Hand-over after the visit to the sweeper maker

The buyer is a specialist maker of small cleaning machines who sells through dealers. Their customers run airfield aprons, yards and park roads, and can't find people for the night shift. They want a compact battery road sweeper that drives itself along taught routes. Volume is about 100 a year. It is a middle-priced machine, so cost matters, but downtime at a customer matters as much.

What it has to do:
- Sweep a path at least 1.3 m wide at 6 km/h, for 3 hours on a charge. Customers already have 48 V chargers.
- Pick up leaves, grit, stones and flattened drinks cans. Hold at least 100 litres and 60 kg.
- Let one person take a full load to the site's collection point without lifting it, with no more than 150 N of hand force.
- Keep dust down, with water at the edges of the path. Water is filled by hose from outside.
- Stay within 2.2 m long, 1.6 m wide and 2.4 m high when ready to sweep, and 700 kg empty, for the dealers' tail lifts.
- Turn within a 4 m circle.
- Climb 10% ramps, fully loaded.
- Survive brushing against kerbs and posts.

A supervisor rides along while a route is taught. They need a seat for 1,000 N, a roof, something to hold and a view of what the machine is doing. They don't steer.

People walk about near it. Anyone on either side, the rider or the control room must be able to stop it. It must also stop when it touches something ahead, and brake itself if power fails.

It works outdoors, in rain and dust, day and night. Dealers service it with hand tools, and wear parts must be catalogue goods.

Processes and suppliers are open.

The designer's answer:

**What the loads come to**

The mass budget is 515 kg empty, but heavier bodywork brings my estimate to 589 kg. With 60 kg of litter, 45 kg of water and a rider it is about 800 kg. A 10% ramp with 2% rolling drag needs 800 × 9.81 × 0.12 = 940 N. The mean draw while sweeping is estimated at 1.2 kW, so 3 hours take 3.6 kWh.

**Throwing litter instead of sucking it**

A suction inlet 0.7 m wide and 50 mm high at 25 m/s moves 0.88 m³/s. At 2.5 kPa and 50% efficiency that takes 4.4 kW, over three times the whole budget. So a 300 × 700 mm roller throws the litter over itself and over the rear axle into a hopper. Two 520 mm disc brushes feed it from the sides and overlap its bristles by 130 mm each. Air only has to carry dust: a 300 W fan draws through a 3.5 m² panel filter, and a small motor with an eccentric shakes the filter clean.

**Three wheels**

Two steered front wheels would stand where the disc brushes turn. One 300 mm wheel fits between them, even at 65° of lock; a brush pushed right in touches it with its bristles only. With a 1,070 mm wheelbase the rear axle then turns on a radius of 1,070 / tan 65° = 499 mm.

The price is stability. I estimate that it tips at about 0.36 g, so the computer holds turns to 0.15 g: 7 km/h up to 20° of steering, 4.5 at 45° and 3 at full lock.

**Driving and steering**

A bought transaxle with differential, brushless motor and spring-applied brake drives 400 mm wheels. Its peak of 150 N m a wheel gives 2 × 150 / 0.2 = 1,500 N, against 940 N on the ramp. The continuous 540 N covers level ground and gentle slopes. Two hub motors would need a second controller and brake.

Turning the front wheel at standstill with 300 kg on it takes about 0.7 × 2,940 N × 0.028 m = 58 N m. The geared servo gives 55 N m continuously and 115 at peak through a 3:1 chain, enough for short dry turns. A 0.15 g turn puts 441 N on the tyre, 0.39 m below the head: 172 N m. Over the 34 mm between the bearings' middles that is 5.1 kN, and with the weight on the wheel still under a fifth of a 30206 taper bearing's static rating.

**Brushes that ride the road**

A brush held at a fixed height digs in on a crest. At a 10% crest the road rises 490 × 580 / 1,070 × 0.1 = 27 mm under the roller. Each lift actuator therefore ends in a slotted sleeve with 24 mm of lost motion, which lets the roller rise 30 mm and the side brushes about 56. The actuators set the lowest position, follow wear and lift the brushes for travel.

- Roller: a 750 W motor and 4:1 toothed belt give 9 N m at 750 rpm. The actuator's 1,000 N on a lever of about 190 mm gives 190 N m, against at most about 50 N m of weight.
- Side brushes: 8 N m gearmotors hang on parallel links, which keep the 3° forward tilt. The actuator across the diagonal works on at least 70 mm, so 70 N m, against about 19.

For kerbs, each brush arm swings inward by up to 30°, which moves the brush 150 mm. A damped 100 N gas spring returns it; its lever grows from 79 mm, fully in, to 103 mm, so it gives 8 to 10 N m. An undamped spring would slam the arm into its stop.

**A hopper that becomes its own trolley**

A tipping hopper needs a lift and a strong frame. Here the hopper rolls out backward on ball rollers, and bent runners lower it 50 mm. Its rear wheels land after 340 mm and its castors after 540. Just before the wheels land, the 83 kg hangs behind the tail rollers and loads each with about 750 N; they are rated for 2,300 N.

**Supply and stopping**

Four 12 V, 100 Ah sealed lead batteries hold 4.8 kWh. Lithium would save weight, but costs more, and weight low down helps a three-wheeler stand. The batteries sit under the seat. The seat lid is 3 mm aluminium on two 30 × 60 × 2 ribs. If one of them takes the rider's whole 1,000 N at its middle, it sees 244 N m / 5,320 mm³ = 46 MPa. Doubled for bumps that is 92, and welded 6061-T6 yields at about 110. Ribs 30 mm deep would see 124 even at rest.

Stop buttons on both side doors and the console, a contact edge, the remote stop and the computer's watchdog all open one safety relay. It drops the contactor, which cuts every motor but the control hood's fan and sets the brake. The computer stays alive.

The controls give off about 170 W under a hood. The fan's 185 m³/h in free air would hold that to 3 K above the cabinet's air; the slots will cost some of it. It blows back into the cabinet, so how warm that gets behind its filter mats has to be worked out before release.

**Sheet and tube for a hundred a year**

Moulded panels and castings don't repay their tools at this volume. Frame and cabinet are S235 tube and laser-cut, folded sheet, welded and powder coated. Doors, seat lid and filter lid are aluminium, because people lift them off. The water tank is the exception: rotational moulding suits a seamless HDPE body with modest tooling.

The chassis rails are 40 × 40 × 2.5 tube. Batteries and rider put 542 N m on the pair between the axles, or 271 N m / 4,410 mm³ = 61 MPa in each. Doubled for bumps, that is about half of yield; the deck and tunnel plates share the load, which leaves room for console, cabinet and the larger batteries asked for below. Ordinary folds have inside radii of 1.5 to 5 mm, by thickness, and the bores of the roller's pivot and the brush arms' pivot blocks are reamed after welding.

**Cables and water lines**

One row of cables runs down the left side to axle, fan and lamps. A double row runs down behind the bulkhead, between the batteries and forward in the steering channel. Slit rubber seals let cables in with their plugs on. Loops of slack serve the parts that move. An 8 mm hose leads from the pump to a mist nozzle at each side brush.

**Building and servicing it**

The welded chassis takes flaps, steering and roller first, then filter, fan and tank while the deck is open. The cabinet bolts on through its sills. Axle, brush arms, console, floor, controls and doors follow; batteries, disc brushes and hopper come last. A worn roller leaves to the right, once the arm and the access plate on that side are off. Four screws free the floor plate, which comes out sideways to show the steering head. Brushes, belt, filter and bearings are catalogue goods. Skirts and flaps are rubber strip, 100 and 120 mm wide. The foam seals are self-adhesive strip, 10 to 30 mm wide, in straight lengths that butt at the corners. The mats behind louvres and air slots are cut from 10 mm filter foam.

**Against the brief**

- Path 1.3 m: met. The bristles span 1,440 mm. Because the discs tilt, their front edges must be pressed about 5 mm to touch over 1,300.
- 6 km/h: met on power, as rolling at 7 takes 157 N × 1.94 m/s = 305 W of the motor's 1.2 kW. Its data sheet must confirm the 2,970 rpm that this needs through the 32:1 gearbox.
- 3 hours: to be tested when new, missed with age. It uses 75% of nominal capacity, and lead gives less at this rate and with age: about 0.8 × 0.8 × 4.8 = 3.1 kWh in the end, against 3.6. This is the tightest target. The batteries must grow to 120 Ah (3.6 / 0.64 = 5.6 kWh), some 24 kg more. As 0.64 × 5.76 = 3.69 kWh leaves only 2%, the draw must be measured before they are chosen; whether they fit under the seat has to be worked out.
- 48 V charging: met for chargers up to 30 A with a matching plug and a charging curve for sealed lead, as a 40 A fuse carries only about three quarters of its rating for hours. What do the customers' chargers give? Stronger ones need a larger fuse, and batteries that take the current.
- 100 litres: about 114 up to the rim, but the top layer lies level with the mouth, so how full the roller packs it is to be tested. Only about 70 lie below the mouth's lower edge; if the roller can't heap 30 more, the hopper must grow. 60 kg: the rollers carry it.
- Hand force 150 N: estimated at 130 when full, to be tested.
- Stones and cans: to be tested. The hopper's mouth is 92 mm high, but only 12 mm separates roller and hood in front, so the bristles must give way.
- Dust: to be tested. Filling from outside: met, by the capped pipe through the left door. About 39 litres lie above the tank's outlet; at a steady 0.24 l/min they would last 2.7 hours, short of a full run. The computer therefore rests the pump for 12 s in every minute, a spell too short for the brushes to dry: 0.8 × 0.24 × 180 = 35 litres.
- Size: met, 1,988 × 1,440 × 2,170 mm, and 2,088 long with the new bumper. Mass 700 kg: 589 estimated, 613 with the larger batteries, to be weighed.
- 4 m circle: met, 3.58 m over the front corner. With the wider bumper 100 mm further forward it is 2 × √(1,568² + 1,219²) = 3,972 mm. That leaves 28 mm, and the tyres may slip, so it is to be measured.
- 10% ramp: met on short ramps, by the peak thrust; long ones ask for more than the continuous 540 N and are to be tested. How long are the customers' ramps? Long ones need a transaxle with more than 970 N continuous, as the larger batteries add 24 kg; how much more depends on the weighing, and room for its motor under the hopper must be checked. The hopper's wheels clear the ramp's foot by only about 10 mm. The brake's hold is to be tested.
- Kerbs and posts: the arms yield; repeated knocks are to be tested, on the new bumper's ends too.
- Rider: one of the seat's ribs alone carries the 1,000 N at 46 MPa, against about 110; the seat is to be tested. Canopy, grab rail and screen are there.
- Stopping: missed in part. Every route is there, and the brake sets itself without power; distance to be tested. But all routes end in one contactor, and if it welds shut the drive and roller motors keep their power: a second one in series must be added, and both monitored. From 7 km/h at 0.3 g it needs about 0.65 m, and the contact edge is 18 mm deep. It spans only the body's 1,050 mm, about 0.47 m above the road, so it misses low things and those in front of the brushes' outer edges. The lidar and ultrasonic sensors must slow it first. As they act through the computer only, a safety-rated scanner must also open the safety relay before it reaches anyone. A soft contact bumper, low and as wide as the brushes, must join the edge, out of the ultrasonic sensors' sight and with ends that bend back at kerbs and posts; its give is still to be found, within the 100 mm of extra length that the turning circle allows.
- Rain and night work: seals and lamps are fitted; rain to be tested.
- Hand tools: met, with keys, spanners, a screwdriver and a punch for the spring pins. Catalogue wear parts: met. Rubber skirts and flaps and the foam seals would be special parts if they were cut to shape from sheet, so they are straight lengths of catalogue strip, which dealers cut and punch.
- Taught routes: satellite receiver with inertial unit, lidar, camera and computer are there; how well it keeps a route is to be tested.
- Price: not costed; the parts list must be priced before release.
- Downtime: not shown; the times to change brushes, belt and batteries have to be measured.

**Open points**

The model that follows lacks these changes.

- Holding up its release: scanner, bumper, second contactor, batteries, the cabinet's heat, the drive motor's speed, the costing, the answers on ramps and chargers.

design.py (build123d, millimetres) builds the pieces and their assembly, and ends with product, the parts list, where each made piece names the folder of its shop programs. Its other words: bodies: what moves as one, the first standing still; joins: how the copies of a body hold; joints: a tree, each at 0 in the pose drawn; stops: copies that meet at the end of a range; loops: pins that close a linkage; couples: gears, screws, belts and cables; followers: pushed along until they touch; rolls: how it runs on the floor; cables: drawn only; order: each copy with the way it comes from, and how far; show: about six seconds of the product at work; along: threaded on before the wire is fixed; carries: the load of its use; yearly: how many are made in a year; spec: the ratings, loads, sizes and flows of such a product; drives: what moves each axis; tools: tool points with their payload. Part 1 of 6:

FILE: design.py
"""Autonomous three-wheel road sweeper. X forward, Y left, Z up, from the ground below the rear axle.

Chassis and cabinet plates are dimensioned from that datum; all other pieces stand on their own origin.
Where a piece comes in pairs, copy 1 is on the right and copy 2 on the left.
"""

import math
from functools import cache

from build123d import *


# Stock
SKIN, SHEET, STIFF, GAUGE, PLATE, THICK, LUG = 1.2, 1.5, 2, 2.5, 3, 4, 8
MAT_T, LID_GASKET_T, GASKET_T, WIPER_T = 3, 5, 8, 10  # rubber and foam
BEND_R = {1.2: 1.5, 1.5: 1.5, 2: 2.5, 2.5: 3, 3: 3.5, 4: 5}  # inside radius by thickness
CLEAR = {3: 3.4, 4: 4.5, 5: 5.5, 6: 6.6, 8: 9, 10: 11, 12: 13.5, 16: 16.5}
PITCH = {3: 0.5, 4: 0.7, 5: 0.8, 6: 1, 8: 1.25, 10: 1.5, 12: 1.75, 16: 1.5, 20: 1.5, 22: 1.5}
PILOT, THICK_PILOT, CLINCH_HOLE, BUTTON_HOLE = 3.2, 3.5, 8.7, 22.3  # for ST4.2 screws in thin and thick sheet, M6 clinch nuts and IEC 60947 buttons
PIN_HOLE, SMALL_GROMMET, LARGE_GROMMET = 10.2, 20, 30

# Chassis
HALF, DECK_Z, REAR_X, FRONT_X, LEDGE_X = 525, 480, -400, 1350, 1450
TUBE, TUBE_R = 40, 4
UNDER_Z = DECK_Z - GAUGE
TUBE_Z = UNDER_Z - TUBE
RAIL_Y = HALF - GAUGE - TUBE / 2
NOSE_X = FRONT_X - PLATE
CROSS_X = (-380, 290, 478, 846, 1327)
FLOOR_X, FRONT_DECK_X, MAT_HALF, LEDGE_H, FLOOR_TAB, KEY_HOLE = 848, 1195, 485, 18, 30, 16
FLOOR_BEARER_Y, FLOOR_BEARER_W, FLOOR_BEARER_H = 310, 30, 20
ARCH_R, VALANCE_Z, APRON_Z, BAND_Z = 214, 108, 165, 395
SIDE_OPENING = [(1156, APRON_Z, 8), (1145, 237, 10), (806, 237, 8), (806, 335, 30), (743, 423, 25), (285, 423, 10), (285, VALANCE_Z, 8)]
TUNNEL_Y, TUNNEL_Z = 360, 85  # inner face and lower edge of the brush tunnel
TUNNEL_OUT = TUNNEL_Y + THICK
MOUTH_X, MOUTH_HALF, MOUTH_Z, HOOD_X = 310, 322, (338, 430), 652

# Rear axle
WHEEL_R, TYRE_W, RIM_R, WHEEL_Y, WHEEL_OFFSET = 200, 100, 101.5, 478, 8  # 4.00-8 tyre on an 8 inch rim
STUD_CIRCLE, STUD_ANGLE = 110, 20
PAD_Z, PAD_T, SADDLE_L, SADDLE_W, GUSSET_X = 225, 10, 120, 84, 54
TRACTION_X = 150  # motor axis

# Steering
STEER_X, FRONT_R, FRONT_W, FRONT_RIM_R, STEER_RANGE = 1070, 150, 80, 95, 65
FORK_Y, CROWN_Z, CROWN_T, TONGUE_W, TONGUE_L = 52, 322, 10, 24, 124
LOCK_Y, LOCK_ANGLE = 104, math.radians(STEER_RANGE + 2)
LOCK_X = (TONGUE_W / 2 - LOCK_Y * math.cos(LOCK_ANGLE)) / math.sin(LOCK_ANGLE)
CHANNEL_Z, CHANNEL_HALF, BEARER_X, WEB_RIB_X, WEB_RIB_H = 380, 135, (1000, 1240), 62, 26
WEB_Z = CHANNEL_Z + THICK
TAPER_T, LOWER_CUP_Z, UPPER_CUP_Z = 17.25, 381.25, 398  # 30206 bearings
HEAD_LOW, HEAD_HIGH, STEM_FLANGE, STEM_TOP, SENSOR_Z = -24, 37, 13, 444, 454
MAGNET_D, MAGNET_T, MAGNET_GAP, HOLDER_D, HOLDER_SUNK, GLUE_GAP = 6, 3, 1.5, 10, 6, 0.1
CHAIN_PITCH, CHAIN_ROLLER, TOOTH_W, CHAIN_LINKS, FORK_TEETH, PINION_TEETH = 12.7, 8.51, 7.2, 62, 45, 15  # ISO 606 08B-1
FORK_PITCH_R, PINION_PITCH_R = (CHAIN_PITCH / 2 / math.sin(math.pi / n) for n in (FORK_TEETH, PINION_TEETH))
SPROCKET_Z, SERVO_H = CROWN_Z + STEM_FLANGE, 275

# Roller brush
ROLLER_X, ROLLER_R, ROLLER_L, CORE_D, CORE_BORE, SHAFT_D, DRIVE_PIN_Y = 490, 150, 700, 90, 70, 20, 338
PIVOT_X, PIVOT_Z, ARM_Y, ARM_T, BOSS_Y, BOSS_L = 735, 200, 402, 10, 356, 44.3
ARM_OUT = ARM_Y + ARM_T
CLAMP_T, CLAMP_H, CLAMP_SCREW_X, CLAMP_SLIT = 15, 36, 19, 3
BELT_PITCH, BELT_TEETH, BIG_TEETH, SMALL_TEETH, BELT_ANGLE = 5, 180, 80, 20, 32  # HTD 5M
BELT_SLACKEN, BELT_TIGHTEN = 7, 3
BIG_R, SMALL_R = (n * BELT_PITCH / 2 / math.pi - 0.57 for n in (BIG_TEETH, SMALL_TEETH))
PULLEY_Y, PULLEY_W, KEY_Y, KEYWAY_DEEP, GUARD_GAP = 418, 34, 436, 3.5, 45
EAR_X, EAR_Z, ACTUATOR_IN, ACTUATOR_STROKE, WEAR_STROKE, EYE_W = 690, 395, 180, 75, 24, 20
FLOAT, FLOAT_PIN_D, SLOT_NEAR, SLEEVE_W, SLEEVE_WALL = 24, 10, 19, 25, 2  # lost motion at each lift's rod: the roller rides 30 up, a side brush 56
SLEEVE_FACED = SLEEVE_W - 0.5  # turns freely on a shoulder as long as the tube is wide
ROLLER_ACTUATOR_X, ROLLER_ACTUATOR_Y = EAR_X - SLOT_NEAR - ACTUATOR_IN - WEAR_STROKE, ARM_Y - SLEEVE_W / 2 - 0.1
LIP_Z, LIP_L, SKIRT_ANGLE, SKIRT_T, SKIRT_X, SKIRT_BOLT_S = 100, 42, 30, 5, (220, 740), 28
FLAP_Z, FLAP_BOLT_Z, STRIP_W = (5, 125), 110, 25
FINGER_T, FINGER_Z, FINGERS = 1.5, (15, 135), 24  # of the front flap

# Side brushes
BRUSH_X, BRUSH_Y, DISC_Z, DISC_D, BRUSH_D, BRUSH_H, BRUSH_TILT = 1015, 460, 158, 270, 520, 144, 3
SWING_X, SWING_RANGE, KING_Z, KING_L, KNUCKLE = 1315, 30, 294, 100, 40
KNUCKLE_Z, KNUCKLE_L = KING_Z + LUG + 1.1, KING_L - 2 * LUG - 3
LINK_X, LINK_Z, LINK_L, LINK_DROOP, LINK_T, LINK_GAP, LINK_TIE, CHEEK_Y = -46, (293, 393), 200, 17, 6, 46.5, 140, 31
MOUNT_Z, MOUNT_T, HUB_R, HUB_PIN_Z, TIE_D = 42, 5, 18, 22, 14
LEVER_Z, LEVER_Y, LEVER_R, PEG_X, PEG_Y, ANCHOR_X, ANCHOR_Y = 374, 100, 10, -85, 58, 1325, 248
LEVER_X = (NOSE_X - SWING_X - LEVER_R - LEVER_Y * math.sin(math.radians(SWING_RANGE))) / math.cos(math.radians(SWING_RANGE))
NOZZLE_X, NOZZLE_Y, NOZZLE_Z = 1312, 330, 190

# Hopper
HOPPER_HALF, HOPPER_X, HOPPER_Z, ANGLE_W = 338, (-432, 304.5), (75, 430), 20
HOPPER_FLOOR = [(HOPPER_X[0] + SHEET, HOPPER_Z[0]), (-110, HOPPER_Z[0]), (-85, 280), (294, 307), (HOPPER_X[1], 334)]  # steps over the axle and ends in a lip
TROLLEY_X, TROLLEY_Z, TROLLEY_D, TROLLEY_W, TROLLEY_BOSS_D = -410, 100, 100, 30, 24
HANDLE_D, HANDLE_R, HANDLE_HALF, HANDLE_OUT, HANDLE_Z = 22, 44, 300, 77, (260, 800)
CASTOR_X, CASTOR_Y, CASTOR_D, CASTOR_W, CASTOR_H, CASTOR_TRAIL, BRACKET_W = -40, 245, 75, 25, 100, 25, 130
CASTOR_Z = TROLLEY_Z - TROLLEY_D / 2 + CASTOR_H
TRACK_ROLLER_R, TAIL_ROLLER, NOSE_ROLLER = 15, (-340, 327), (278, 293)  # in the tunnel's end and on the hopper's nose
TRACK_T, THROAT_X, FLARE_L, FLARE, GUIDE_Z, SIDE_PLAY = 10, (-60, -110), 70, 20, 316, 2  # the track's lower and upper bar flare behind their throats
RUNNER_W, RUNNER_RISE = 18, [(-30, 0), (30, 0), (130, 12), (240, 19), (410, 21), (600, 64)]  # the hopper's travel, and how far it has then sunk at the tail rollers
LATCH_Z, LATCH_T, LATCH_L, DETENT_R, DETENT_D = 457, 9.9, 70, 14.5, 5
LATCH_PLATE, LATCH_PIVOT_L = 12, 10  # the plate that it is faced from, and its pivot's shoulder

# Cabinet and canopy
POST_X, POST, SLIM, EAVES_Z, REAR_POST_Z, TOP_RAIL_X = 448, 60, 30, 1788, 1742, -372
BULKHEAD_X = POST_X + POST
INNER = HALF - SKIN
POST_Y = INNER - POST / 2
SILL_Z, SILL_Y, SILL_BOLT_X, SHELF_Z = DECK_Z + PLATE, 432, (-305, 110, 415), 1120
BOW_X, BOW_W, BOW_H = (-230, 200, 610, 1040), 20, 18
SOFFIT_Z, BEAM_Z, BEAM_X, RIB_X = 1893, 1896, (250, 1300), (800, 1280)
KNEE_RISE = BEAM_Z - EAVES_Z
NOTCH_X = -380
ROOF_LINE = [(1348, SOFFIT_Z), (1348, 1967, 45), (342, 1953, 600), (-408, 1884, 20), (-408, 1830), (NOTCH_X, EAVES_Z)]
DOOR_W, DOOR_H, DOOR_X, DOOR_Z, DOOR_GAP, DOOR_LIP = 766, 1097, 62, 1111.5, 3, 15
DOOR_Y, DOOR_SEAL_T, DOOR_SEAL_W, DOOR_TAB_W = INNER + STIFF, 4, 10, 30
DOOR_SCREWS = [(u, v) for u in (-355, 355) for v in (-525, 525)]
LOUVRE = [(200, 1169), (343, 1169), (343, 1494), (155, 1494), (108, 1438)]
LOUVRE_SCREWS = [(210, 1181), (331, 1181), (331, 1482), (162, 1482), (124, 1437)]
LOUVRE_END, BLADE_W, BLADE_H = 320, 18, 7
LOUVRE_OPENING = [(212, 1196, 8), (LOUVRE_END, 1196, 8), (LOUVRE_END, 1466, 8), (160, 1466, 8), (138, 1425, 8)]
BLADES = [(1211 + 34 * k, length) for k, length in enumerate((110, 120, 130, 145, 155, 165, 175, 170))]  # height, length
STOP_X, STOP_Z = -5, 1009
VENT_Y, VENT_Z, VENT_L, VENT_PITCH, PLUG_Z = 300, 1445, 130, 33, 1210
TAIL_Y, TAIL_Z, TAIL_W, TAIL_H, TAIL_DEEP = 470, 908, 100, 225, 36
BEACON_X, AERIAL_X, ROOF_Y = 146, (-278, 552, 670), -430

# Seat box and console
SEAT_X, SEAT_Z, SEAT_R, SEAT_HALF, LID_Z = 845, 975, 45, 520, 900
SEAT_RIB_X, SEAT_RIB_H, SEAT_FLANGE, SEAT_LAP = (610, 730), 60, 30, 20
CONSOLE_X, CONSOLE_Z, CONSOLE_HALF, CONSOLE_R = (1215, 1340), 1150, 520, 12
COVER_HALF, COVER_DEEP, COVER_Z, KNOB_Y, KNOB_Z = 150, 30, (490, 1095), 180, (602, 808, 1015)
GRIP_D, GRIP_R, GRIP_HALF, GRIP_OUT, GRIP_Z = 16, 28, 230, 52, 1128
SCREEN_W, SCREEN_H, SCREEN_DEEP, SCREEN_LEAN, SCREEN_X = 340, 255, 36, 12, 1300
LIDAR_Z, LAMP_Y, LAMP_Z = 1085, 380, 590
CONSOLE_STOP = (1305, 400)

# Air and water
FILTER_X, FILTER_L, FILTER_W, FILTER_H = -140, 401, 580, 80
BOX_L, BOX_W, BOX_H, BOX_LIP = 411, 650, 190, 28
FILTER_LID_Z = DECK_Z + BOX_H + 3.5
FAN_Z, FAN_H, FAN_MOTOR_H, OUTLET_Y, OUTLET_W, OUTLET_X = FILTER_LID_Z + PLATE, 90, 115, 75, 160, REAR_X + SKIN + 7
BAR_Z = DECK_Z + FILTER_H
SHAKER_Z = BAR_Z + 45
TANK_X, TANK_L, TANK_W, TANK_R, TANK_WALL, STRAP_Y, NECK_Y = 280, 280, 640, 30, 4, 160, 245
NECK_H, FILLER_D, DRAIN_D, STRAP_W, STRAP_SUNK = 25, 50, 16, 30, 5
PIPE_D, PIPE_R, PIPE_RISE, PIPE_FALL = 40, 80, 110, 10  # filler pipe; its fall in degrees
PUMP_X, PUMP_Y = 240, -392

# Electrics
BATTERY_X, BATTERY_L, BATTERY_W, BATTERY_H, TRAY_Y, TERMINAL_X = 676, 306, 169, 215, 272, 120  # BCI group 27
BATTERY_Y = [s * TRAY_Y + k * (BATTERY_W / 2 + 5) for s in (-1, 1) for k in (-1, 1)]
BATTERY_Z = DECK_Z + SHEET
BATTERY_TOP, TIE_X, TIE_L = BATTERY_Z + BATTERY_H, 65, 240
SWITCH_Z, SOCKET_Y, SOCKET_Z = 825, 484, 670
PANEL_X, PANEL_L, PANEL_W, PANEL_T, MOUNT_H, HOOD_H, HOOD_W = 210, 540, 900, 5, 20, 170, 850
PANEL_Z = SHELF_Z + MOUNT_H + PANEL_T
HOOD_FAN_X, GRILLE_SLOTS, GRILLE_SLOT_W, GRILLE_PITCH = 70, 10, 8, 11
BOARD_X, BOARD_Y, BOARD_L, BOARD_W, BOARD_T, BOARD_LIFT = 310, -215, 160, 100, 1.6, 10
BOARD_HOLES = [(x, y) for x in (-75, 0, 75) for y in (-45, 45)] + [(x, y) for x in (-75, 75) for y in (-12, 12)]
BOARD_PLUGS = {"supply": (-73, 0), "motor supply": (73, 0), "tank": (-58, 44), "enable": (-46, 44), "CAN": (-22, 44), "right lift": (16, 44), "left lift": (37, 44), "roller lift": (58, 44),
               "beacon": (-60, -44), "work lamps": (-44, -44), "tail lamps": (-28, -44), "head lamps": (-12, -44), "right brush": (12, -44), "left brush": (28, -44), "pump": (44, -44), "shaker": (60, -44)}
LANES, LANE_PITCH, LAYER, SEAL_T = 8, 22, 8, 4  # rows of cables; each centre lane has a cable to either side of its middle
LEFT_CABLES, CENTRE_CABLES = (6, 10, 18, 8, 8, 6, 6, 8), (6, 8, 8, 12, 6, 8, 12, 5)
LEFT_SLOT, CENTRE_SLOT = max(LEFT_CABLES) + 8, max(CENTRE_CABLES) + 2 * LAYER + 8
CENTRE_LANE_X, FRONT_LANE_X, LANE_Z, LEFT_LANE_X, LEFT_LANE_Y = 450, 770, 570, 363, 400
JUNCTION_X, HUB_Y, HUB_Z = 915, -70, 800
RISER_X, RIB_LANE_Z, CHANNEL_LANE_Z, CONSOLE_LANE_X, EDGE_LEAD_Y, EDGE_LEAD_Z, HOSE_X = -330, 1934, 412, 1250, 170, 420, 420

# Catalogue units
SHAFT_SEAL_D = 40  # shaft diameter
SHAFT_SEAL_OD = 62  # outer diameter, of the housing's bore
SHAFT_SEAL_W = 7  # width
SHAFT_SEAL_DUST = 1  # dust lips: 0 for type A, 1 for type AS

SPROCKET_PITCH = 12.7  # chain pitch
SPROCKET_ROLLER = 8.51  # chain roller diameter
SPROCKET_N = 15  # teeth
SPROCKET_T = 7.2  # tooth width
SPROCKET_PCD = 61.08  # pitch diameter
SPROCKET_OD = 66.2  # diameter over the tips
SPROCKET_BORE = 20  # bore
SPROCKET_HUB = 45  # hub diameter
SPROCKET_L = 28  # overall length, teeth and hub
SPROCKET_KEY = 6  # keyway width; 0 for a pilot bore
SPROCKET_KEY_TOP = 12.8  # keyway's floor from the bore's axis
SPROCKET_SCREW = 6  # set screw thread; 0 for a pilot bore

UCFL_A = 113  # length of the flange
UCFL_W = 60  # width of the flange
UCFL_E = 90  # bolt spacing
UCFL_HOLE = 12  # bolt hole
UCFL_G = 12  # flange thickness
UCFL_HUB = 25.5  # height of the housing
UCFL_I = 15  # height of the bearing's middle
UCFL_BORE = 20  # shaft diameter
UCFL_SEAT = 47  # ball seat of the insert
UCFL_B = 31  # inner ring's length
UCFL_SHORT = 12.7  # inner ring from the middle to its short end
UCFL_BO = 17  # insert's outer ring width
UCFL_RIM = 28.2  # inner ring's outside
UCFL_GRUB = 6  # two grub screws, 120 degrees apart
UCFL_KEY = 3  # hexagon key for them
UCFL_END = 4.8  # grub screws from the long end

PARALLEL_KEY_B = 6  # width
PARALLEL_KEY_H = 6  # height
PARALLEL_KEY_L = 28  # length over the round ends
PARALLEL_KEY_CHAMFER = 0.3  # chamfer of the long edges

EMERGENCY_STOP_D = 22  # threaded body in the hole
EMERGENCY_STOP_COLLAR = 29.5  # collar diameter
EMERGENCY_STOP_COLLAR_H = 11  # collar height
EMERGENCY_STOP_HEAD = 40  # mushroom head diameter
EMERGENCY_STOP_HEAD_H = 19  # head height
EMERGENCY_STOP_RISE = 39  # head's top above the panel, without a key
EMERGENCY_STOP_TRAVEL = 5  # travel to the latch
EMERGENCY_STOP_KEY_D = 0  # lock barrel in the head, 0 for twist release
EMERGENCY_STOP_PANEL = 2  # panel thickness that it is drawn for
EMERGENCY_STOP_MAX_PANEL = 5  # thickest panel
EMERGENCY_STOP_NUT = 29  # fixing ring diameter
EMERGENCY_STOP_NUT_H = 6  # fixing ring height
EMERGENCY_STOP_DEEP = 47  # depth behind the panel's front, without solder tabs
EMERGENCY_STOP_BLOCK_W = 10  # width of one contact block
EMERGENCY_STOP_BLOCK_L = 38  # length of the contact blocks
EMERGENCY_STOP_BLOCKS = 2  # contact blocks side by side
EMERGENCY_STOP_SCREW = 5.5  # head of a terminal screw, turned from behind (0: solder tabs)
EMERGENCY_STOP_TERM_W = 0  # solder tab's width (0: screw terminals)
EMERGENCY_STOP_TERM_T = 0  # solder tab's thickness
EMERGENCY_STOP_TERM_L = 0  # solder tab's length

KEY_SELECTOR_SWITCH_BEZEL = 30  # bezel diameter
KEY_SELECTOR_SWITCH_RIM = 9  # bezel height above the panel
KEY_SELECTOR_SWITCH_FACE = 19  # diameter of the turning part in the bezel
KEY_SELECTOR_SWITCH_TALL = 42  # highest point above the panel
KEY_SELECTOR_SWITCH_DRAWN = 45
KEY_SELECTOR_SWITCH_PANEL = 2  # panel thickness that the nut is drawn for
KEY_SELECTOR_SWITCH_BLOCKS = 1  # contact blocks, side by side
KEY_SELECTOR_SWITCH_DEPTH = 45  # depth behind the panel's front, without wires

HOLE_PLUG_HOLE = 25  # hole in the panel
HOLE_PLUG_HEAD = 30  # head diameter
HOLE_PLUG_TALL = 1.6  # head height above the panel
HOLE_PLUG_CROWN = 1  # how much of that is domed
HOLE_PLUG_DEEP = 9.5  # depth behind the panel's front
HOLE_PLUG_PANEL_MIN = 0.8  # thinnest panel
HOLE_PLUG_PANEL_MAX = 3.2  # thickest panel
HOLE_PLUG_WALL = 1.27  # finger thickness
HOLE_PLUG_FINGERS = 6  # fingers

BALL_PLUNGER_D = 10  # thread, M
BALL_PLUNGER_L = 19  # body length, without the nose
BALL_PLUNGER_NOSE = 6  # ball diameter
BALL_PLUNGER_S = 2  # stroke; the nose stands out as far
BALL_PLUNGER_SLOT = 1.6  # screwdriver slot's width
BALL_PLUNGER_DEEP = 2  # depth of the slot

GAS_SPRING_L = 185  # length extended, between the balls' middles
GAS_SPRING_STROKE = 60  # stroke
GAS_SPRING_ROD = 6  # rod diameter
GAS_SPRING_TUBE = 15  # tube diameter
GAS_SPRING_BODY = 90  # tube length
GAS_SPRING_BALL = 8  # ball diameter
GAS_SPRING_RISE = 9  # ball's middle above the bracket
GAS_SPRING_HEAD = 13  # socket's outer diameter
GAS_SPRING_SHANK = 8  # socket's shank diameter
GAS_SPRING_END = 16  # ball's middle to the shank's end
GAS_SPRING_TH = 6  # stud's thread
GAS_SPRING_TL = 10  # length of the stud's thread
GAS_SPRING_HEX = 8  # across the stud's flats

HOOD_FAN_S = 120  # side of the square frame
HOOD_FAN_T = 38  # depth of the frame
HOOD_FAN_P = 105  # pitch of the four screw holes
HOOD_FAN_HOLE = 4.3  # screw hole
HOOD_FAN_FL = 5  # thickness of each of the two flanges
HOOD_FAN_BORE = 115.6  # air duct's inner diameter
HOOD_FAN_HUB = 54  # rotor hub's diameter
HOOD_FAN_BLADES = 5  # blades
HOOD_FAN_ARMS = 4  # struts that hold the motor
HOOD_FAN_ARM = 4.5  # depth of the struts

X, Y, Z = Vector(1, 0, 0), Vector(0, 1, 0), Vector(0, 0, 1)
SIDES = (-1, 1)
UP = (Align.CENTER, Align.CENTER, Align.MIN)
CUT = Mode.SUBTRACT


# ---------------------------------------------------------------- places

def at(x, y, z, axis=Z):
    """A place whose z points along axis. Along -Y its x and y are those of the side view."""
    return Plane((x, y, z), Y if abs(axis.X) > 0.99 else X, axis).location


def pair(y, thickness):
    """Right and left places of a plate drawn in side view, with its inner face at y."""
    return [at(0, -y, 0, -Y), at(0, y + thickness, 0, -Y)]


def polar(radius, angle, centre=(0, 0)):
    return centre[0] + radius * math.cos(math.radians(angle)), centre[1] + radius * math.sin(math.radians(angle))


def circle_of(diameter, count=4, start=45):
    return [polar(diameter / 2, start + k * 360 / count) for k in range(count)]


def square_of(length, width):
    return [(u * length / 2, v * width / 2) for u in SIDES for v in SIDES]


def on(place, points, z=0, under=False):
    """Places of screws at points of a face; under: put in from its other side."""
    return [place * Pos(x, y, z) * Rot(180 * under, 0, 0) for x, y in points]


def aimed(start, end):
    """A place at start whose z points to end and whose y is the vehicle's."""
    return Pos(start) * Rot(0, math.degrees(math.atan2(end.X - start.X, end.Z - start.Z)), 0)


def centre_distance(pitch, count, big, small):
    """Between two toothed wheels in a belt or chain of count pitches."""
    free = count - (big + small) / 2
    return pitch / 4 * (free + math.sqrt(free ** 2 - 2 * ((big - small) / math.pi) ** 2))


@cache
def chain_pins():
    """Clockwise from where the chain leaves the fork's sprocket."""
    run, wrap = CHAIN_C * math.cos(math.radians(CHAIN_SLANT)) / CHAIN_PITCH, PINION_TEETH * (0.5 - CHAIN_SLANT / 180)
    whole, top, pins = 2 * run + wrap + FORK_TEETH * (0.5 + CHAIN_SLANT / 180), 90 - CHAIN_SLANT, []
    for k in range(CHAIN_LINKS):
        s = k * whole / CHAIN_LINKS
        if s < run:
            pins.append(polar(s * CHAIN_PITCH, -CHAIN_SLANT, polar(FORK_PITCH_R, top)))
        elif s < run + wrap:
            pins.append(polar(PINION_PITCH_R, top - (s - run) * 360 / PINION_TEETH, (CHAIN_C, 0)))
        elif s < 2 * run + wrap:
            pins.append(polar((s - run - wrap) * CHAIN_PITCH, 180 + CHAIN_SLANT, polar(PINION_PITCH_R, -top, (CHAIN_C, 0))))
        else:
            pins.append(polar(FORK_PITCH_R, -top - (s - 2 * run - wrap) * 360 / FORK_TEETH))
    return pins


def on_roof(x):
    (x0, z0, *_), (x1, z1, *_) = (ROOF_LINE[3], ROOF_LINE[2]) if x < ROOF_LINE[2][0] else (ROOF_LINE[2], ROOF_LINE[1])
    slope = (z1 - z0) / (x1 - x0)
    return Pos(x, ROOF_Y, z0 + slope * (x - x0)) * Rot(0, -math.degrees(math.atan(slope)), 0)


DATUM = Location()
WHEELS = [at(0, s * WHEEL_Y, WHEEL_R, Y * s) for s in SIDES]
WHEEL_STUDS = circle_of(STUD_CIRCLE, 4, STUD_ANGLE)
SADDLES = [Pos(0, s * (TUNNEL_Y + THICK / 2), PAD_Z + PAD_T) for s in SIDES]
SADDLE_BOLTS = square_of(84, 54)

CHAIN_C = centre_distance(CHAIN_PITCH, CHAIN_LINKS, FORK_TEETH, PINION_TEETH)
CHAIN_SLANT = math.degrees(math.asin((FORK_PITCH_R - PINION_PITCH_R) / CHAIN_C))
HEAD, SERVO, SPROCKET = Pos(STEER_X, 0, CHANNEL_Z), Pos(STEER_X + CHAIN_C, 0, WEB_Z), Pos(STEER_X, 0, SPROCKET_Z)
PINION = Pos(STEER_X + CHAIN_C, 0, SPROCKET_Z) * Rot(0, 0, math.degrees(math.asin(max(chain_pins())[1] / PINION_PITCH_R)))
STEM_BOLTS, HEAD_BOLTS, SERVO_BOLTS = circle_of(60), circle_of(100), square_of(56, 116)
SENSOR_SCREWS, SENSOR_FOOT = [(0, -20), (0, 20)], [(-95, -15), (-95, 15)]
TAPERS = [at(STEER_X, 0, LOWER_CUP_Z, -Z), at(STEER_X, 0, UPPER_CUP_Z)]
FRONT_AXLE = at(STEER_X, 0, FRONT_R, Y)
FRONT_BEARINGS = [at(STEER_X, s * (FRONT_W / 2 - 14), FRONT_R, Y * s) for s in SIDES]

ROLLER = at(ROLLER_X, 0, ROLLER_R, Y)
ARM_ANGLE = math.degrees(math.atan2(PIVOT_Z - ROLLER_R, PIVOT_X - ROLLER_X))
ARMS = pair(ARM_Y, ARM_T)
CLAMPS = [Pos(PIVOT_X, 0, PIVOT_Z) * place for place in pair(ARM_OUT, CLAMP_T)]
CLAMP_SCREW = at(CLAMP_SCREW_X, -CLAMP_H / 2, CLAMP_T / 2, -Y)
ROLLER_BEARINGS = [at(ROLLER_X, s * ARM_Y, ROLLER_R, Y * -s) * Rot(0, 0, s * ARM_ANGLE + 90 - 90 * s) for s in SIDES]
FLANGE_BOLTS = [(s * UCFL_E / 2, 0) for s in SIDES]  # UCFL204
ROLLER_ENDS = (UCFL_I - UCFL_SHORT - ARM_Y, PULLEY_Y + PULLEY_W)
BELT_C = centre_distance(BELT_PITCH, BELT_TEETH, BIG_TEETH, SMALL_TEETH)
MOTOR_X, MOTOR_Z = polar(BELT_C, BELT_ANGLE, (ROLLER_X, ROLLER_R))
BELT_LINE = ROLLER * Rot(0, 0, -BELT_ANGLE)  # x runs from the roller to its motor
ROLLER_MOTOR = BELT_LINE * Pos(BELT_C, 0, ARM_Y)
MOTOR_SCREWS, GUARD_POSTS = circle_of(84), [(110, 0), (230, 0)]
KEYED = [at(x, PULLEY_Y, z, Y) * Rot(0, 0, -90) for x, z in ((ROLLER_X, ROLLER_R), (MOTOR_X, MOTOR_Z))]  # keys on top
ACCESS_PLATES = [Pos(ROLLER_X, s * TUNNEL_OUT, 0) * Rot(0, 0, 90 - 90 * s) for s in SIDES]
LIP = Pos(0, 0, LIP_Z) * Rot(SKIRT_ANGLE - 90, 0, 0) * Pos(0, SKIRT_BOLT_S, PLATE)  # on an access plate; y runs down the skirt
SKIRT_SCREWS = [(x, 0) for x in (-210, -70, 70, 210)]
FLAPS = [at(MOUTH_X, 0, FLAP_BOLT_Z, -X) * Rot(0, 0, 180), at(HOOD_X + STIFF, 0, FLAP_BOLT_Z, X)]
FLAP_STRIPS = [flap * Pos(0, 0, t) for flap, t in zip(FLAPS, (SKIRT_T, FINGER_T))]
FLAP_SCREWS = [(x, 0) for x in (-300, -100, 100, 300)]

SWINGS = [Pos(SWING_X, s * BRUSH_Y, 0) for s in SIDES]
BRUSHES = [Pos(BRUSH_X, s * BRUSH_Y, DISC_Z) * Rot(0, BRUSH_TILT, 0) for s in SIDES]
LINK_RUN = Vector(-LINK_L, 0, 0).rotate(Axis.Y, -LINK_DROOP)
ROOT_PINS = [[Vector(SWING_X + LINK_X, s * BRUSH_Y, z) for z in LINK_Z] for s in SIDES]  # lower, upper
END_PINS = [[pin + LINK_RUN for pin in side] for side in ROOT_PINS]
LINK_PINS = [pin for roots, ends in zip(ROOT_PINS, END_PINS) for pin in roots + ends]
LINKS = [place for roots, ends in zip(ROOT_PINS, END_PINS) for place in (aimed(ends[0], roots[0]), aimed(roots[1], ends[1]))]
GEARMOTOR_SCREWS, DISC_BOLTS = square_of(64, 64), circle_of(68, 4, 0)
SPRING_Z = LEVER_Z - GAS_SPRING_RISE
SPRING_ENDS = [(Vector(ANCHOR_X, s * ANCHOR_Y, SPRING_Z), Vector(SWING_X + PEG_X, s * (BRUSH_Y - PEG_Y), SPRING_Z)) for s in SIDES]
SPRINGS = [Plane(a, b - a, -Z).location for a, b in SPRING_ENDS]
NOZZLES = [Pos(NOZZLE_X, s * NOZZLE_Y, NOZZLE_Z) for s in SIDES]
SPRING_L = (SPRING_ENDS[0][1] - SPRING_ENDS[0][0]).length
ACTUATOR_ENDS = [(roots[1], ends[0]) for roots, ends in zip(ROOT_PINS, END_PINS)] + [tuple(Vector(x, ROLLER_ACTUATOR_Y, EAR_Z) for x in (ROLLER_ACTUATOR_X, EAR_X))]
ACTUATORS = [aimed(a, b) * Rot(0, 0, 180) for a, b in ACTUATOR_ENDS]
HANGS = (FLOAT, FLOAT, 0)  # the side brushes hang on their rods, the roller leans on its rod
EYE_SPANS = [(b - a).length - SLOT_NEAR - hang for (a, b), hang in zip(ACTUATOR_ENDS, HANGS)]
RODS = [place * Pos(0, 0, span) for place, span in zip(ACTUATORS, EYE_SPANS)]
SLEEVES = [aimed(b, a) for a, b in ACTUATOR_ENDS]
STROKES = [[ACTUATOR_IN + way - span for way in (0, ACTUATOR_STROKE)] for span in EYE_SPANS]

TROLLEYS = [at(TROLLEY_X, s * (HOPPER_HALF + 4), TROLLEY_Z, Y * s) for s in SIDES]
CASTORS = [Pos(CASTOR_X, s * CASTOR_Y, CASTOR_Z) for s in SIDES]
CASTOR_AXLE = at(-CASTOR_TRAIL, 0, CASTOR_D / 2 - CASTOR_H, Y)
TRACK_ROLLERS = [at(x, s * y, z, Y * s * way) for (x, z), y, way in ((NOSE_ROLLER, HOPPER_HALF + 4, 1), (TAIL_ROLLER, TUNNEL_Y - 4, -1)) for s in SIDES]
LATCH = at(HOPPER_X[0], 0, LATCH_Z, -X)
PLUNGER = LATCH * at(0, DETENT_R, 0.1, -Z)
BALL_IN = BALL_PLUNGER_S - 0.1 - (BALL_PLUNGER_NOSE - math.sqrt(BALL_PLUNGER_NOSE ** 2 - DETENT_D ** 2)) / 2  # pressed in so far when it sits in a detent

DOORS = [at(DOOR_X, -DOOR_Y, DOOR_Z, Y) * Rot(0, 0, 180), at(DOOR_X, DOOR_Y, DOOR_Z, -Y), at(REAR_X + SKIN - STIFF, 0, DOOR_Z, X)]  # z points inward
LOUVRES = [at(0, -DOOR_Y, 0, -Y), at(0, DOOR_Y, 0, Y) * Rot(0, 0, 180)]
STOPS = [at(STOP_X, s * DOOR_Y, STOP_Z, Y * s) for s in SIDES] + [Pos(*CONSOLE_STOP, CONSOLE_Z)]
TAILS = [at(REAR_X - TAIL_DEEP, s * TAIL_Y, TAIL_Z, -X) * Rot(0, 0, 90 + 90 * s) for s in SIDES]  # x points inboard
TAIL_SCREWS, TAIL_LEAD = [(0, -88), (0, 88)], 25
SCREEN = Pos(SCREEN_X, 0, CONSOLE_Z) * Rot(0, SCREEN_LEAN, 0) * at(0, 0, SCREEN_H / 2, -X) * Rot(0, 0, 180)  # on the hood's back
VESA = square_of(100, 100)
LIDAR, LIDAR_SCREWS = at(CONSOLE_X[1], 0, LIDAR_Z, X), [(-62, 0), (62, 0)]
KEY_SWITCH = at(sum(CONSOLE_X) / 2, 300, CONSOLE_Z)
FEET = [at(sum(CONSOLE_X) / 2, s * RAIL_Y, DECK_Z + LUG / 2, Z * s) for s in SIDES]
FOOT_SCREWS = [(-44, 0), (44, 0)]
CONSOLE_RIBS = [place for y in ((SCREEN_W - SKIN) / 2, GRIP_HALF) for place in pair(y - PLATE / 2, PLATE)]
HEAD_LAMPS = [at(CONSOLE_X[1], s * LAMP_Y, LAMP_Z, X) for s in SIDES]
WORK_LAMPS = [at(1228, s * 170, BEAM_Z - SKIN, -Z) for s in SIDES]
CAMERA = at(1320, 0, BEAM_Z - SKIN, -Z)
SONARS = [at(FRONT_X, s * 230, 280, X) for s in SIDES] + [at(REAR_X, s * 425, 620, -X) for s in SIDES]

FAN, FAN_SCREWS = Pos(FILTER_X, 0, FAN_Z), circle_of(170)
LID_SCREWS = square_of(BOX_L + BOX_LIP, 440)
SHAKER, SHAKER_SCREWS = at(FILTER_X, 0, SHAKER_Z, Y), [(-14.5, 0), (14.5, 0)]
PUMP, PUMP_SCREWS = Pos(PUMP_X, PUMP_Y, DECK_Z), [(-85, 0), (85, 0)]
TANK_OUTLET, LEVEL_SWITCH = (at(TANK_X + 95, s * TANK_W / 2, DECK_Z + z, Y * s) for s, z in zip(SIDES, (45, 65)))
NECK = Pos(TANK_X, NECK_Y, DECK_Z + TANK_L + NECK_H)
PIPE_WAY = Y.rotate(Axis.X, PIPE_FALL)
PIPE_AT_DOOR = Z * PIPE_RISE + PIPE_WAY * ((DOOR_Y - STIFF / 2 - NECK_Y) / PIPE_WAY.Y)
PIPE_PATH = [Z * -20, Z * PIPE_RISE, PIPE_AT_DOOR + PIPE_WAY * 12]
DOOR_GROMMET, FILLER = NECK * at(*PIPE_AT_DOOR, Y), NECK * at(*PIPE_PATH[-1], PIPE_WAY)

TIE_RODS = [(BATTERY_X + k * TIE_X, s * TRAY_Y) for s in SIDES for k in SIDES]
MAIN_SWITCH, SOCKET, FRONT_SCREWS = at(SEAT_X, 0, SWITCH_Z, X), at(SEAT_X, SOCKET_Y, SOCKET_Z, X), [(0, -36), (0, 36)]
TERMINALS = [Pos(BATTERY_X + k * TERMINAL_X, y, BATTERY_TOP + 8) * Rot(0, 0, 0 if k < 0 and n in (0, 3) else 90 * k * (-1) ** n) for n, y in enumerate(BATTERY_Y) for k in SIDES]
FUSES, FUSE_SIZE = [at(BULKHEAD_X, 0, z, X) for z in (880, 800)], (100, 40, 30)  # main and charging
PANEL_MOUNTS = [(PANEL_X + x, y) for x, y in square_of(480, 640)]
BOARD = Pos(BOARD_X, BOARD_Y, PANEL_Z + BOARD_LIFT)
JUNCTIONS, JUNCTION_SIZE = [Pos(JUNCTION_X, 0, WEB_Z) * Rot(0, 0, 90), at(CONSOLE_X[1] - SKIN, HUB_Y, HUB_Z, -X)], (90, 70, 40)
UNITS = {  # length, width, height and places of the units on the control plate
    "traction": ((180, 120, 70), [(310, 235)]), "driver": ((150, 90, 45), [(90, 345), (90, 225)]), "contactor": ((70, 55, 75), [(310, 95)]),
    "24 V": ((200, 110, 50), [(85, 90)]), "12 V": ((130, 95, 38), [(85, -45)]), "safety": ((100, 45, 75), [(290, -75)]),
    "computer": ((200, 150, 70), [(85, -200)]), "receiver": ((100, 70, 35), [(85, -360)]), "router": ((110, 80, 30), [(310, -360)]), "control": ((130, 95, 38), [(300, 8)])}
UNIT_PLACES = {name: [Pos(x, y, PANEL_Z) for x, y in spots] for name, (size, spots) in UNITS.items()}
HOOD_FAN, HOOD_FAN_SCREWS = at(HOOD_FAN_X, 0, PANEL_Z + HOOD_H - SKIN, -Z) * Rot(0, 0, 90), square_of(HOOD_FAN_P, HOOD_FAN_P)
LEFT_ROW, CENTRE_ROW = Pos(LEFT_LANE_X, LEFT_LANE_Y), Pos(CENTRE_LANE_X, 0) * Rot(0, 0, 90)
FRONT_ROW = Pos(FRONT_LANE_X, 0) * Rot(0, 0, 90)
SEALS = [Pos(0, 0, z) * row for z, row in ((DECK_Z, LEFT_ROW), (DECK_Z, FRONT_ROW), (SHELF_Z, LEFT_ROW), (SHELF_Z, CENTRE_ROW), (PANEL_Z, LEFT_ROW), (PANEL_Z, CENTRE_ROW))] + [at(BULKHEAD_X, 0, LANE_Z, X)]
SHAKER_LEAD = (0, 260)
GROMMETS = [FAN * Pos(*SHAKER_LEAD, -PLATE / 2), Pos(HOSE_X, PUMP_Y, DECK_Z - GAUGE / 2), at(FRONT_X - PLATE / 2, EDGE_LEAD_Y, EDGE_LEAD_Z, X)]
PANEL_GROMMETS = [*[at(REAR_X + SKIN / 2, s * (TAIL_Y - TAIL_LEAD), TAIL_Z, X) for s in SIDES], Pos(SCREEN_X - 18, 0, CONSOLE_Z - SKIN / 2)]
BRAKE_LEAD, TRACTION_LEAD = (262, 250), (240, WHEEL_R)
AXLE_GROMMETS = [at(x, TUNNEL_Y + THICK / 2, z, Y) for x, z in (BRAKE_LEAD, TRACTION_LEAD)]


def ears(length):
    """The two screw holes of a cased unit."""
    return [(s * (length / 2 + 8), 0) for s in SIDES]


def behind(places, thickness):
    return [place * Pos(0, 0, -thickness) * Rot(180, 0, 0) for place in places]


# Each set of fasteners: its piece and its places. The holes in the pieces are taken from these.
# Machine screws without a lock nut go in with medium thread locker, but for those of the battery terminals and the knobs.
FIXINGS = {
    "axle": ("Flange bolt M10x20", [p for saddle in SADDLES for p in on(saddle, SADDLE_BOLTS, -PAD_T, True)]),
    "wheel": ("Lock nut M12", [p for wheel in WHEELS for p in on(wheel, WHEEL_STUDS, THICK)]),
    "front axle": ("Flange bolt M10x20", [at(STEER_X, s * (FORK_Y + LUG), FRONT_R, Y * s) for s in SIDES]),
    "stem": ("Cap screw M8x30", on(SPROCKET, STEM_BOLTS, TOOTH_W)),
    "stem nut": ("Stem nut", [Pos(STEER_X, 0, UPPER_CUP_Z + TAPER_T + z) for z in (6, 16)]),
    "head": ("Flange bolt M8x16", on(HEAD, HEAD_BOLTS, THICK)),
    "servo": ("Flange bolt M8x16", on(SERVO, SERVO_BOLTS, -THICK, True)),
    "pinion": ("Set screw M6x10", [PINION * at(SPROCKET_HUB / 2, 0, (TOOTH_W + SPROCKET_L) / 2, X), PINION * at(0, SPROCKET_BORE / 2 + 10, (TOOTH_W + SPROCKET_L) / 2, Y)]),
    "sensor": ("Tapping screw", on(Pos(STEER_X, 0, SENSOR_Z), SENSOR_SCREWS, 3)),
    "sensor foot": ("Button screw M6x10", on(HEAD, SENSOR_FOOT, THICK + STIFF)),
    "junction": ("Button screw M4x8", on(JUNCTIONS[0], ears(JUNCTION_SIZE[0]), 3)),
    "flap": ("Button screw M6x16", on(FLAP_STRIPS[0], FLAP_SCREWS, PLATE)),
    "front flap": ("Flange bolt M6x12", on(FLAP_STRIPS[1], FLAP_SCREWS, PLATE)),
    "access": ("Flange bolt M6x12", [at(ROLLER_X + k * 190, s * (TUNNEL_OUT + PLATE), z, Y * s) for s in SIDES for k in SIDES for z in (150, 345)]),
    "skirt": ("Button screw M6x16", [p for plate in ACCESS_PLATES for p in on(plate * LIP, SKIRT_SCREWS, SKIRT_T + PLATE)]),
    "bearing washer": ("Washer M10", [p for unit in ROLLER_BEARINGS for p in on(unit, FLANGE_BOLTS, UCFL_G)]),
    "bearing": ("Cap screw M10x25", [p for unit in ROLLER_BEARINGS for p in on(unit, FLANGE_BOLTS, UCFL_G + 2)]),
    "roller washer": ("Large washer M8", on(ROLLER, [(0, 0)], ROLLER_ENDS[0], True)),
    "roller end": ("Flange bolt M8x16", on(ROLLER, [(0, 0)], ROLLER_ENDS[0] - 2, True)),
    "arm": ("Cap screw M8x30", [clamp * CLAMP_SCREW for clamp in CLAMPS]),
    "motor washer": ("Washer M6", on(ROLLER_MOTOR, MOTOR_SCREWS, ARM_T)),
    "roller motor": ("Button screw M6x20", on(ROLLER_MOTOR, MOTOR_SCREWS, ARM_T + 1.6)),
    "big pulley": ("Set screw M6x10", [KEYED[0] * at(22.5, 0, 28, X)]),
    "small pulley": ("Set screw M6x6", [KEYED[1] * at(15, 0, 28, X)]),
    "guard post": ("Guard post", on(BELT_LINE, GUARD_POSTS, ARM_OUT)),
    "guard": ("Button screw M6x10", on(BELT_LINE, GUARD_POSTS, ARM_OUT + GUARD_GAP + SHEET)),
    "roller lift": ("Shoulder screw 10x20", [at(ROLLER_ACTUATOR_X, ROLLER_ACTUATOR_Y - EYE_W / 2 - 0.1, EAR_Z, Y)]),
    "roller ear": ("Shoulder screw 10x25", [at(EAR_X, ARM_Y, EAR_Z, -Y)]),
    "kingpin": ("Kingpin", [swing * at(0, 0, KING_Z + KING_L + 0.2, -Z) for swing in SWINGS]),
    "kingpin washer": ("Washer M12", [swing * Pos(0, 0, KING_Z + KING_L + 0.2) for swing in SWINGS]),
    "kingpin nut": ("Lock nut M12", [swing * Pos(0, 0, KING_Z + KING_L + 2.7) for swing in SWINGS]),
    "link pin": ("Link pin", [Pos(pin) * at(0, -CHEEK_Y - THICK - 0.2, 0, Y) for pin in LINK_PINS]),
    "link nut": ("Lock nut M8", [Pos(pin) * at(0, -CHEEK_Y - THICK - 0.2, 0, -Y) for pin in LINK_PINS]),
    "link bush": ("Link bush", [Pos(pin) * at(0, s * (LINK_GAP / 2 + LINK_T), 0, Y * s) for pin in LINK_PINS for s in SIDES]),
    "knuckle bush": ("Knuckle bush", [swing * place for swing in SWINGS for place in (at(0, 0, KNUCKLE_Z, -Z), at(0, 0, KNUCKLE_Z + KNUCKLE_L))]),
    "pivot bush": ("Pivot bush", [at(PIVOT_X, s * (BOSS_Y + BOSS_L), PIVOT_Z, Y * s) for s in SIDES]),
    "spring peg": ("Spring peg", [at(end.X, end.Y, LEVER_Z, -Z) for ends in SPRING_ENDS for end in ends]),
    "gearmotor": ("Button screw M6x16", [p for brush in BRUSHES for p in on(brush, GEARMOTOR_SCREWS, MOUNT_Z, True)]),
    "disc": ("Flange bolt M8x20", [p for brush in BRUSHES for p in on(brush, DISC_BOLTS, -8, True)]),
    "trolley": ("Trolley axle", TROLLEYS),
    "castor": ("Lock nut M10", [castor * Pos(0, 0, GAUGE) for castor in CASTORS]),
    "latch": ("Latch pivot", [LATCH]),
    "floor": ("Button screw M6x10", [at(x, s * (RAIL_Y - (TUBE + FLOOR_TAB) / 2), DECK_Z) for s in SIDES for x in (890, 1165)]),
    "console": ("Cap screw M8x16", [p for foot in FEET for p in on(Pos(foot.position), FOOT_SCREWS, -LUG / 2 - 2 * GAUGE, True)]),
    "cover nut": ("Clinch nut M6", [at(CONSOLE_X[0] + SKIN, s * KNOB_Y, z, X) for s in SIDES for z in KNOB_Z]),
    "cover": ("Star knob", [at(CONSOLE_X[0] - SKIN, s * KNOB_Y, z, -X) for s in SIDES for z in KNOB_Z]),
    "screen": ("Button screw M4x8", on(SCREEN, VESA, 0, True)),
    "lidar": ("Tapping screw", on(LIDAR, LIDAR_SCREWS, 3)),
    "hub": ("Tapping screw", on(JUNCTIONS[1], ears(JUNCTION_SIZE[0]), 3)),
    "sill": ("Flange bolt M10x20", [at(x, s * 448, SILL_Z) for s in SIDES for x in SILL_BOLT_X]),
    "sill nut": ("Lock nut M10", [at(x, s * 448, UNDER_Z, -Z) for s in SIDES for x in SILL_BOLT_X]),
    "door": ("Button screw M6x10", [p for door in DOORS for p in on(door, DOOR_SCREWS, 0, True)]),
    "louvre": ("Tapping screw", [at(x, s * (DOOR_Y + SKIN), z, Y * s) for s in SIDES for x, z in LOUVRE_SCREWS]),
    "tail lamp": ("Tapping screw", [p for tail in TAILS for p in on(tail, TAIL_SCREWS, 3)]),
    "liner": ("Tapping screw", [at(x, s * (INNER - TUBE / 2), BEAM_Z - SKIN, -Z) for s in SIDES for x in (660, 950, 1235)]),
    "roof nut": ("Stud nut", behind([on_roof(x) for x in (BEACON_X, *AERIAL_X)], SKIN)),
    "liner nut": ("Stud nut", behind(WORK_LAMPS + [CAMERA], SKIN)),
    "lamp nut": ("Stud nut", behind(HEAD_LAMPS, SKIN)),
    "sonar nut": ("Stud nut", behind(SONARS[:2], PLATE) + behind(SONARS[2:], SKIN)),
    "shaker bar": ("Cap screw M6x90", [at(FILTER_X, s * (FILTER_W / 2 + 3.5), BAR_Z + PLATE) for s in SIDES]),
    "shaker": ("Button screw M4x8", on(SHAKER, SHAKER_SCREWS, -PLATE, True)),
    "eccentric": ("Set screw M6x6", [SHAKER * at(0, -10, -17, -Y)]),
    "lid nut": ("Clinch nut M6", on(Pos(FILTER_X, 0, DECK_Z + BOX_H), LID_SCREWS, -SHEET, True)),
    "lid spacer": ("Lid spacer", on(Pos(FILTER_X, 0, DECK_Z + BOX_H), LID_SCREWS)),
    "lid": ("Star knob", on(FAN, LID_SCREWS)),
    "fan": ("Button screw M6x10", on(FAN, FAN_SCREWS, -PLATE, True)),
    "strap": ("Button screw M6x10", [at(TANK_X + k * (TANK_L / 2 + 18), s * STRAP_Y, DECK_Z + SHEET) for s in SIDES for k in SIDES]),
    "pump": ("Button screw M6x10", on(PUMP, PUMP_SCREWS, 3)),
    "tie nut": ("Lock nut M6", on(DATUM, TIE_RODS, BATTERY_TOP + PLATE)),
    "terminal": ("Flange bolt M8x16", [place * Pos(0, 0, 3) for place in TERMINALS]),
    "fuse": ("Tapping screw", [p for fuse in FUSES for p in on(fuse, ears(FUSE_SIZE[0]), 3)]),
    "seat": ("Button screw M6x10", [at(x, s * 470, DECK_Z + SKIN) for s in SIDES for x in (550, 770)]),
    "seat nut": ("Clinch nut M6", [at(x, s * (SEAT_HALF - 16), SEAT_Z - PLATE - SKIN, -Z) for s in SIDES for x in (550, 770)]),
    "seat lid": ("Button screw M6x10", [at(x, s * (SEAT_HALF - 16), SEAT_Z) for s in SIDES for x in (550, 770)]),
    "seat front": ("Tapping screw", on(MAIN_SWITCH, FRONT_SCREWS, 3) + on(SOCKET, FRONT_SCREWS, 3)),
    "mount nut": ("Lock nut M6", on(DATUM, PANEL_MOUNTS, SHELF_Z - SKIN, True)),
    "panel": ("Button screw M6x10", on(DATUM, PANEL_MOUNTS, PANEL_Z)),
    "unit": ("Button screw M4x8", [p for name, (size, spots) in UNITS.items() for unit in UNIT_PLACES[name] for p in on(unit, ears(size[0]), 3)]),
    "board post": ("Board post", on(BOARD, BOARD_HOLES, -BOARD_LIFT)),
    "board": ("Board screw", on(BOARD, BOARD_HOLES, BOARD_T)),
    "hood": ("Button screw M4x8", on(Pos(PANEL_X, 0, PANEL_Z), square_of(380, HOOD_W + 26), SKIN)),
    "hood fan": ("Button screw M4x16", on(HOOD_FAN, HOOD_FAN_SCREWS, -SKIN, True)),
    "hood fan nut": ("Lock nut M4", on(HOOD_FAN, HOOD_FAN_SCREWS, HOOD_FAN_FL)),
    "tie clinch": ("Clinch nut M6", on(DATUM, TIE_RODS, UNDER_Z, True)),
}
GRIPS = {"flap": PLATE + SKIRT_T + STIFF, "front flap": PLATE + FINGER_T + STIFF, "skirt": 2 * PLATE + SKIRT_T, "access": PLATE + THICK, "sensor foot": STIFF + THICK,
         "strap": SHEET + GAUGE, "seat": SKIN + GAUGE, "pump": 3 + GAUGE, "shaker bar": PLATE + FILTER_H + GAUGE}
FIXINGS |= {f"{name} clinch": ("Clinch nut M6", behind(FIXINGS[name][1], grip)) for name, grip in GRIPS.items()}
DECK_NUTS = ("tie clinch", "strap clinch", "seat clinch", "pump clinch", "shaker bar clinch")


def places(piece):
    return [place for name, some in FIXINGS.values() if name == piece for place in some]


# ---------------------------------------------------------------- features

def outline(corners):
    """A face inside corners (x, y) or (x, y, radius)."""
    runs = []
    for before, corner, after in zip(corners[-1:] + corners[:-1], corners, corners[1:] + corners[:1]):
        point, radius = Vector(corner[:2]), corner[2] if len(corner) > 2 else 0
        back, ahead = (Vector(before[:2]) - point).normalized(), (Vector(after[:2]) - point).normalized()
        half = math.radians(back.get_angle(ahead)) / 2
        reach = radius / math.tan(half)
        runs.append([point + back * reach, point + (back + ahead).normalized() * (radius / math.sin(half) - radius), point + ahead * reach] if radius else [point])
    with BuildSketch() as sketch:
        with BuildLine():
            for run, following in zip(runs, runs[1:] + runs[:1]):
                if len(run) == 3:
                    ThreePointArc(*run)
                if (run[-1] - following[0]).length > 1e-6:
                    Line(run[-1], following[0])
        make_face()
    return sketch.sketch


def folded(line, thickness):
    """The section of a folded sheet that lies to the left of line. A third number in a corner is its inside radius."""
    points = [Vector(p[:2]) for p in line]
    ways = [(b - a).normalized() for a, b in zip(points, points[1:])]
    near, far = [], []
    for corner, point, before, after in zip(line, points, ways[:1] + ways, ways + ways[-1:]):
        turn = before.cross(after).Z
        inside = (corner[2] if len(corner) > 2 else BEND_R[thickness]) if abs(turn) > 1e-9 else 0
        other = point + Z.cross(before + after) * (thickness / (1 + before.dot(after)))
        near.append((point.X, point.Y, inside + thickness * (turn > 1e-9)))
        far.append((other.X, other.Y, inside + thickness * (turn < -1e-9)))
    return outline(near + far[::-1])

def wrapped(*circles):
    """A face drawn taut round circles (x, y, radius), given anticlockwise."""
    normals = [math.degrees(math.atan2(b[1] - a[1], b[0] - a[0]) - math.acos((a[2] - b[2]) / math.dist(a[:2], b[:2]))) for a, b in zip(circles, circles[1:] + circles[:1])]
    with BuildSketch() as sketch:
        with BuildLine():
            for a, b, came, leaves in zip(circles, circles[1:] + circles[:1], normals[-1:] + normals[:-1], normals):
                CenterArc(a[:2], a[2], came, (leaves - came) % 360)
                Line(polar(a[2], leaves, a), polar(b[2], leaves, b))
        make_face()
    return sketch.sketch


def flange(start, end, thickness, height, lip=0, relief=None):
    """Folds up the edge from start to end of the sheet in hand, which lies on z = 0 to the left of it. lip: a further fold outward."""
    start, end = Vector(start), Vector(end)
    along, bend = (end - start).normalized(), BEND_R[thickness] + thickness
    relief = relief or 2 * thickness
    section = Plane(start, Z.cross(along), along)
    notch = outline([(-1, -1), (bend + thickness, -1), (bend + thickness, thickness), (-1, thickness)])
    extrude(section.offset(-relief) * notch, (end - start).length + 2 * relief, along, mode=CUT)
    line = ([(-lip, height - thickness), (0, height - thickness)] if lip else [(0, height)]) + [(0, 0), (bend + thickness, 0)]
    extrude(section * folded(line, thickness), (end - start).length, along)


def pan(length, width, thickness, height, lip=0):
    """A sheet with all four edges folded up; lip is on the two edges along x."""
    x, y, gap = length / 2, width / 2, BEND_R[thickness] + 2 * thickness
    Box(length, width, thickness, align=UP)
    for s in SIDES:
        flange((s * (x - gap), s * y), (s * (gap - x), s * y), thickness, height, lip, gap)
        flange((s * x, s * (gap - y)), (s * x, s * (y - gap)), thickness, height, 0, gap)


def turned(profile, mode=Mode.ADD):
    """Revolves corners (radius, z) about z."""
    revolve(Plane.XZ * outline(profile), Axis.Z, mode=mode)
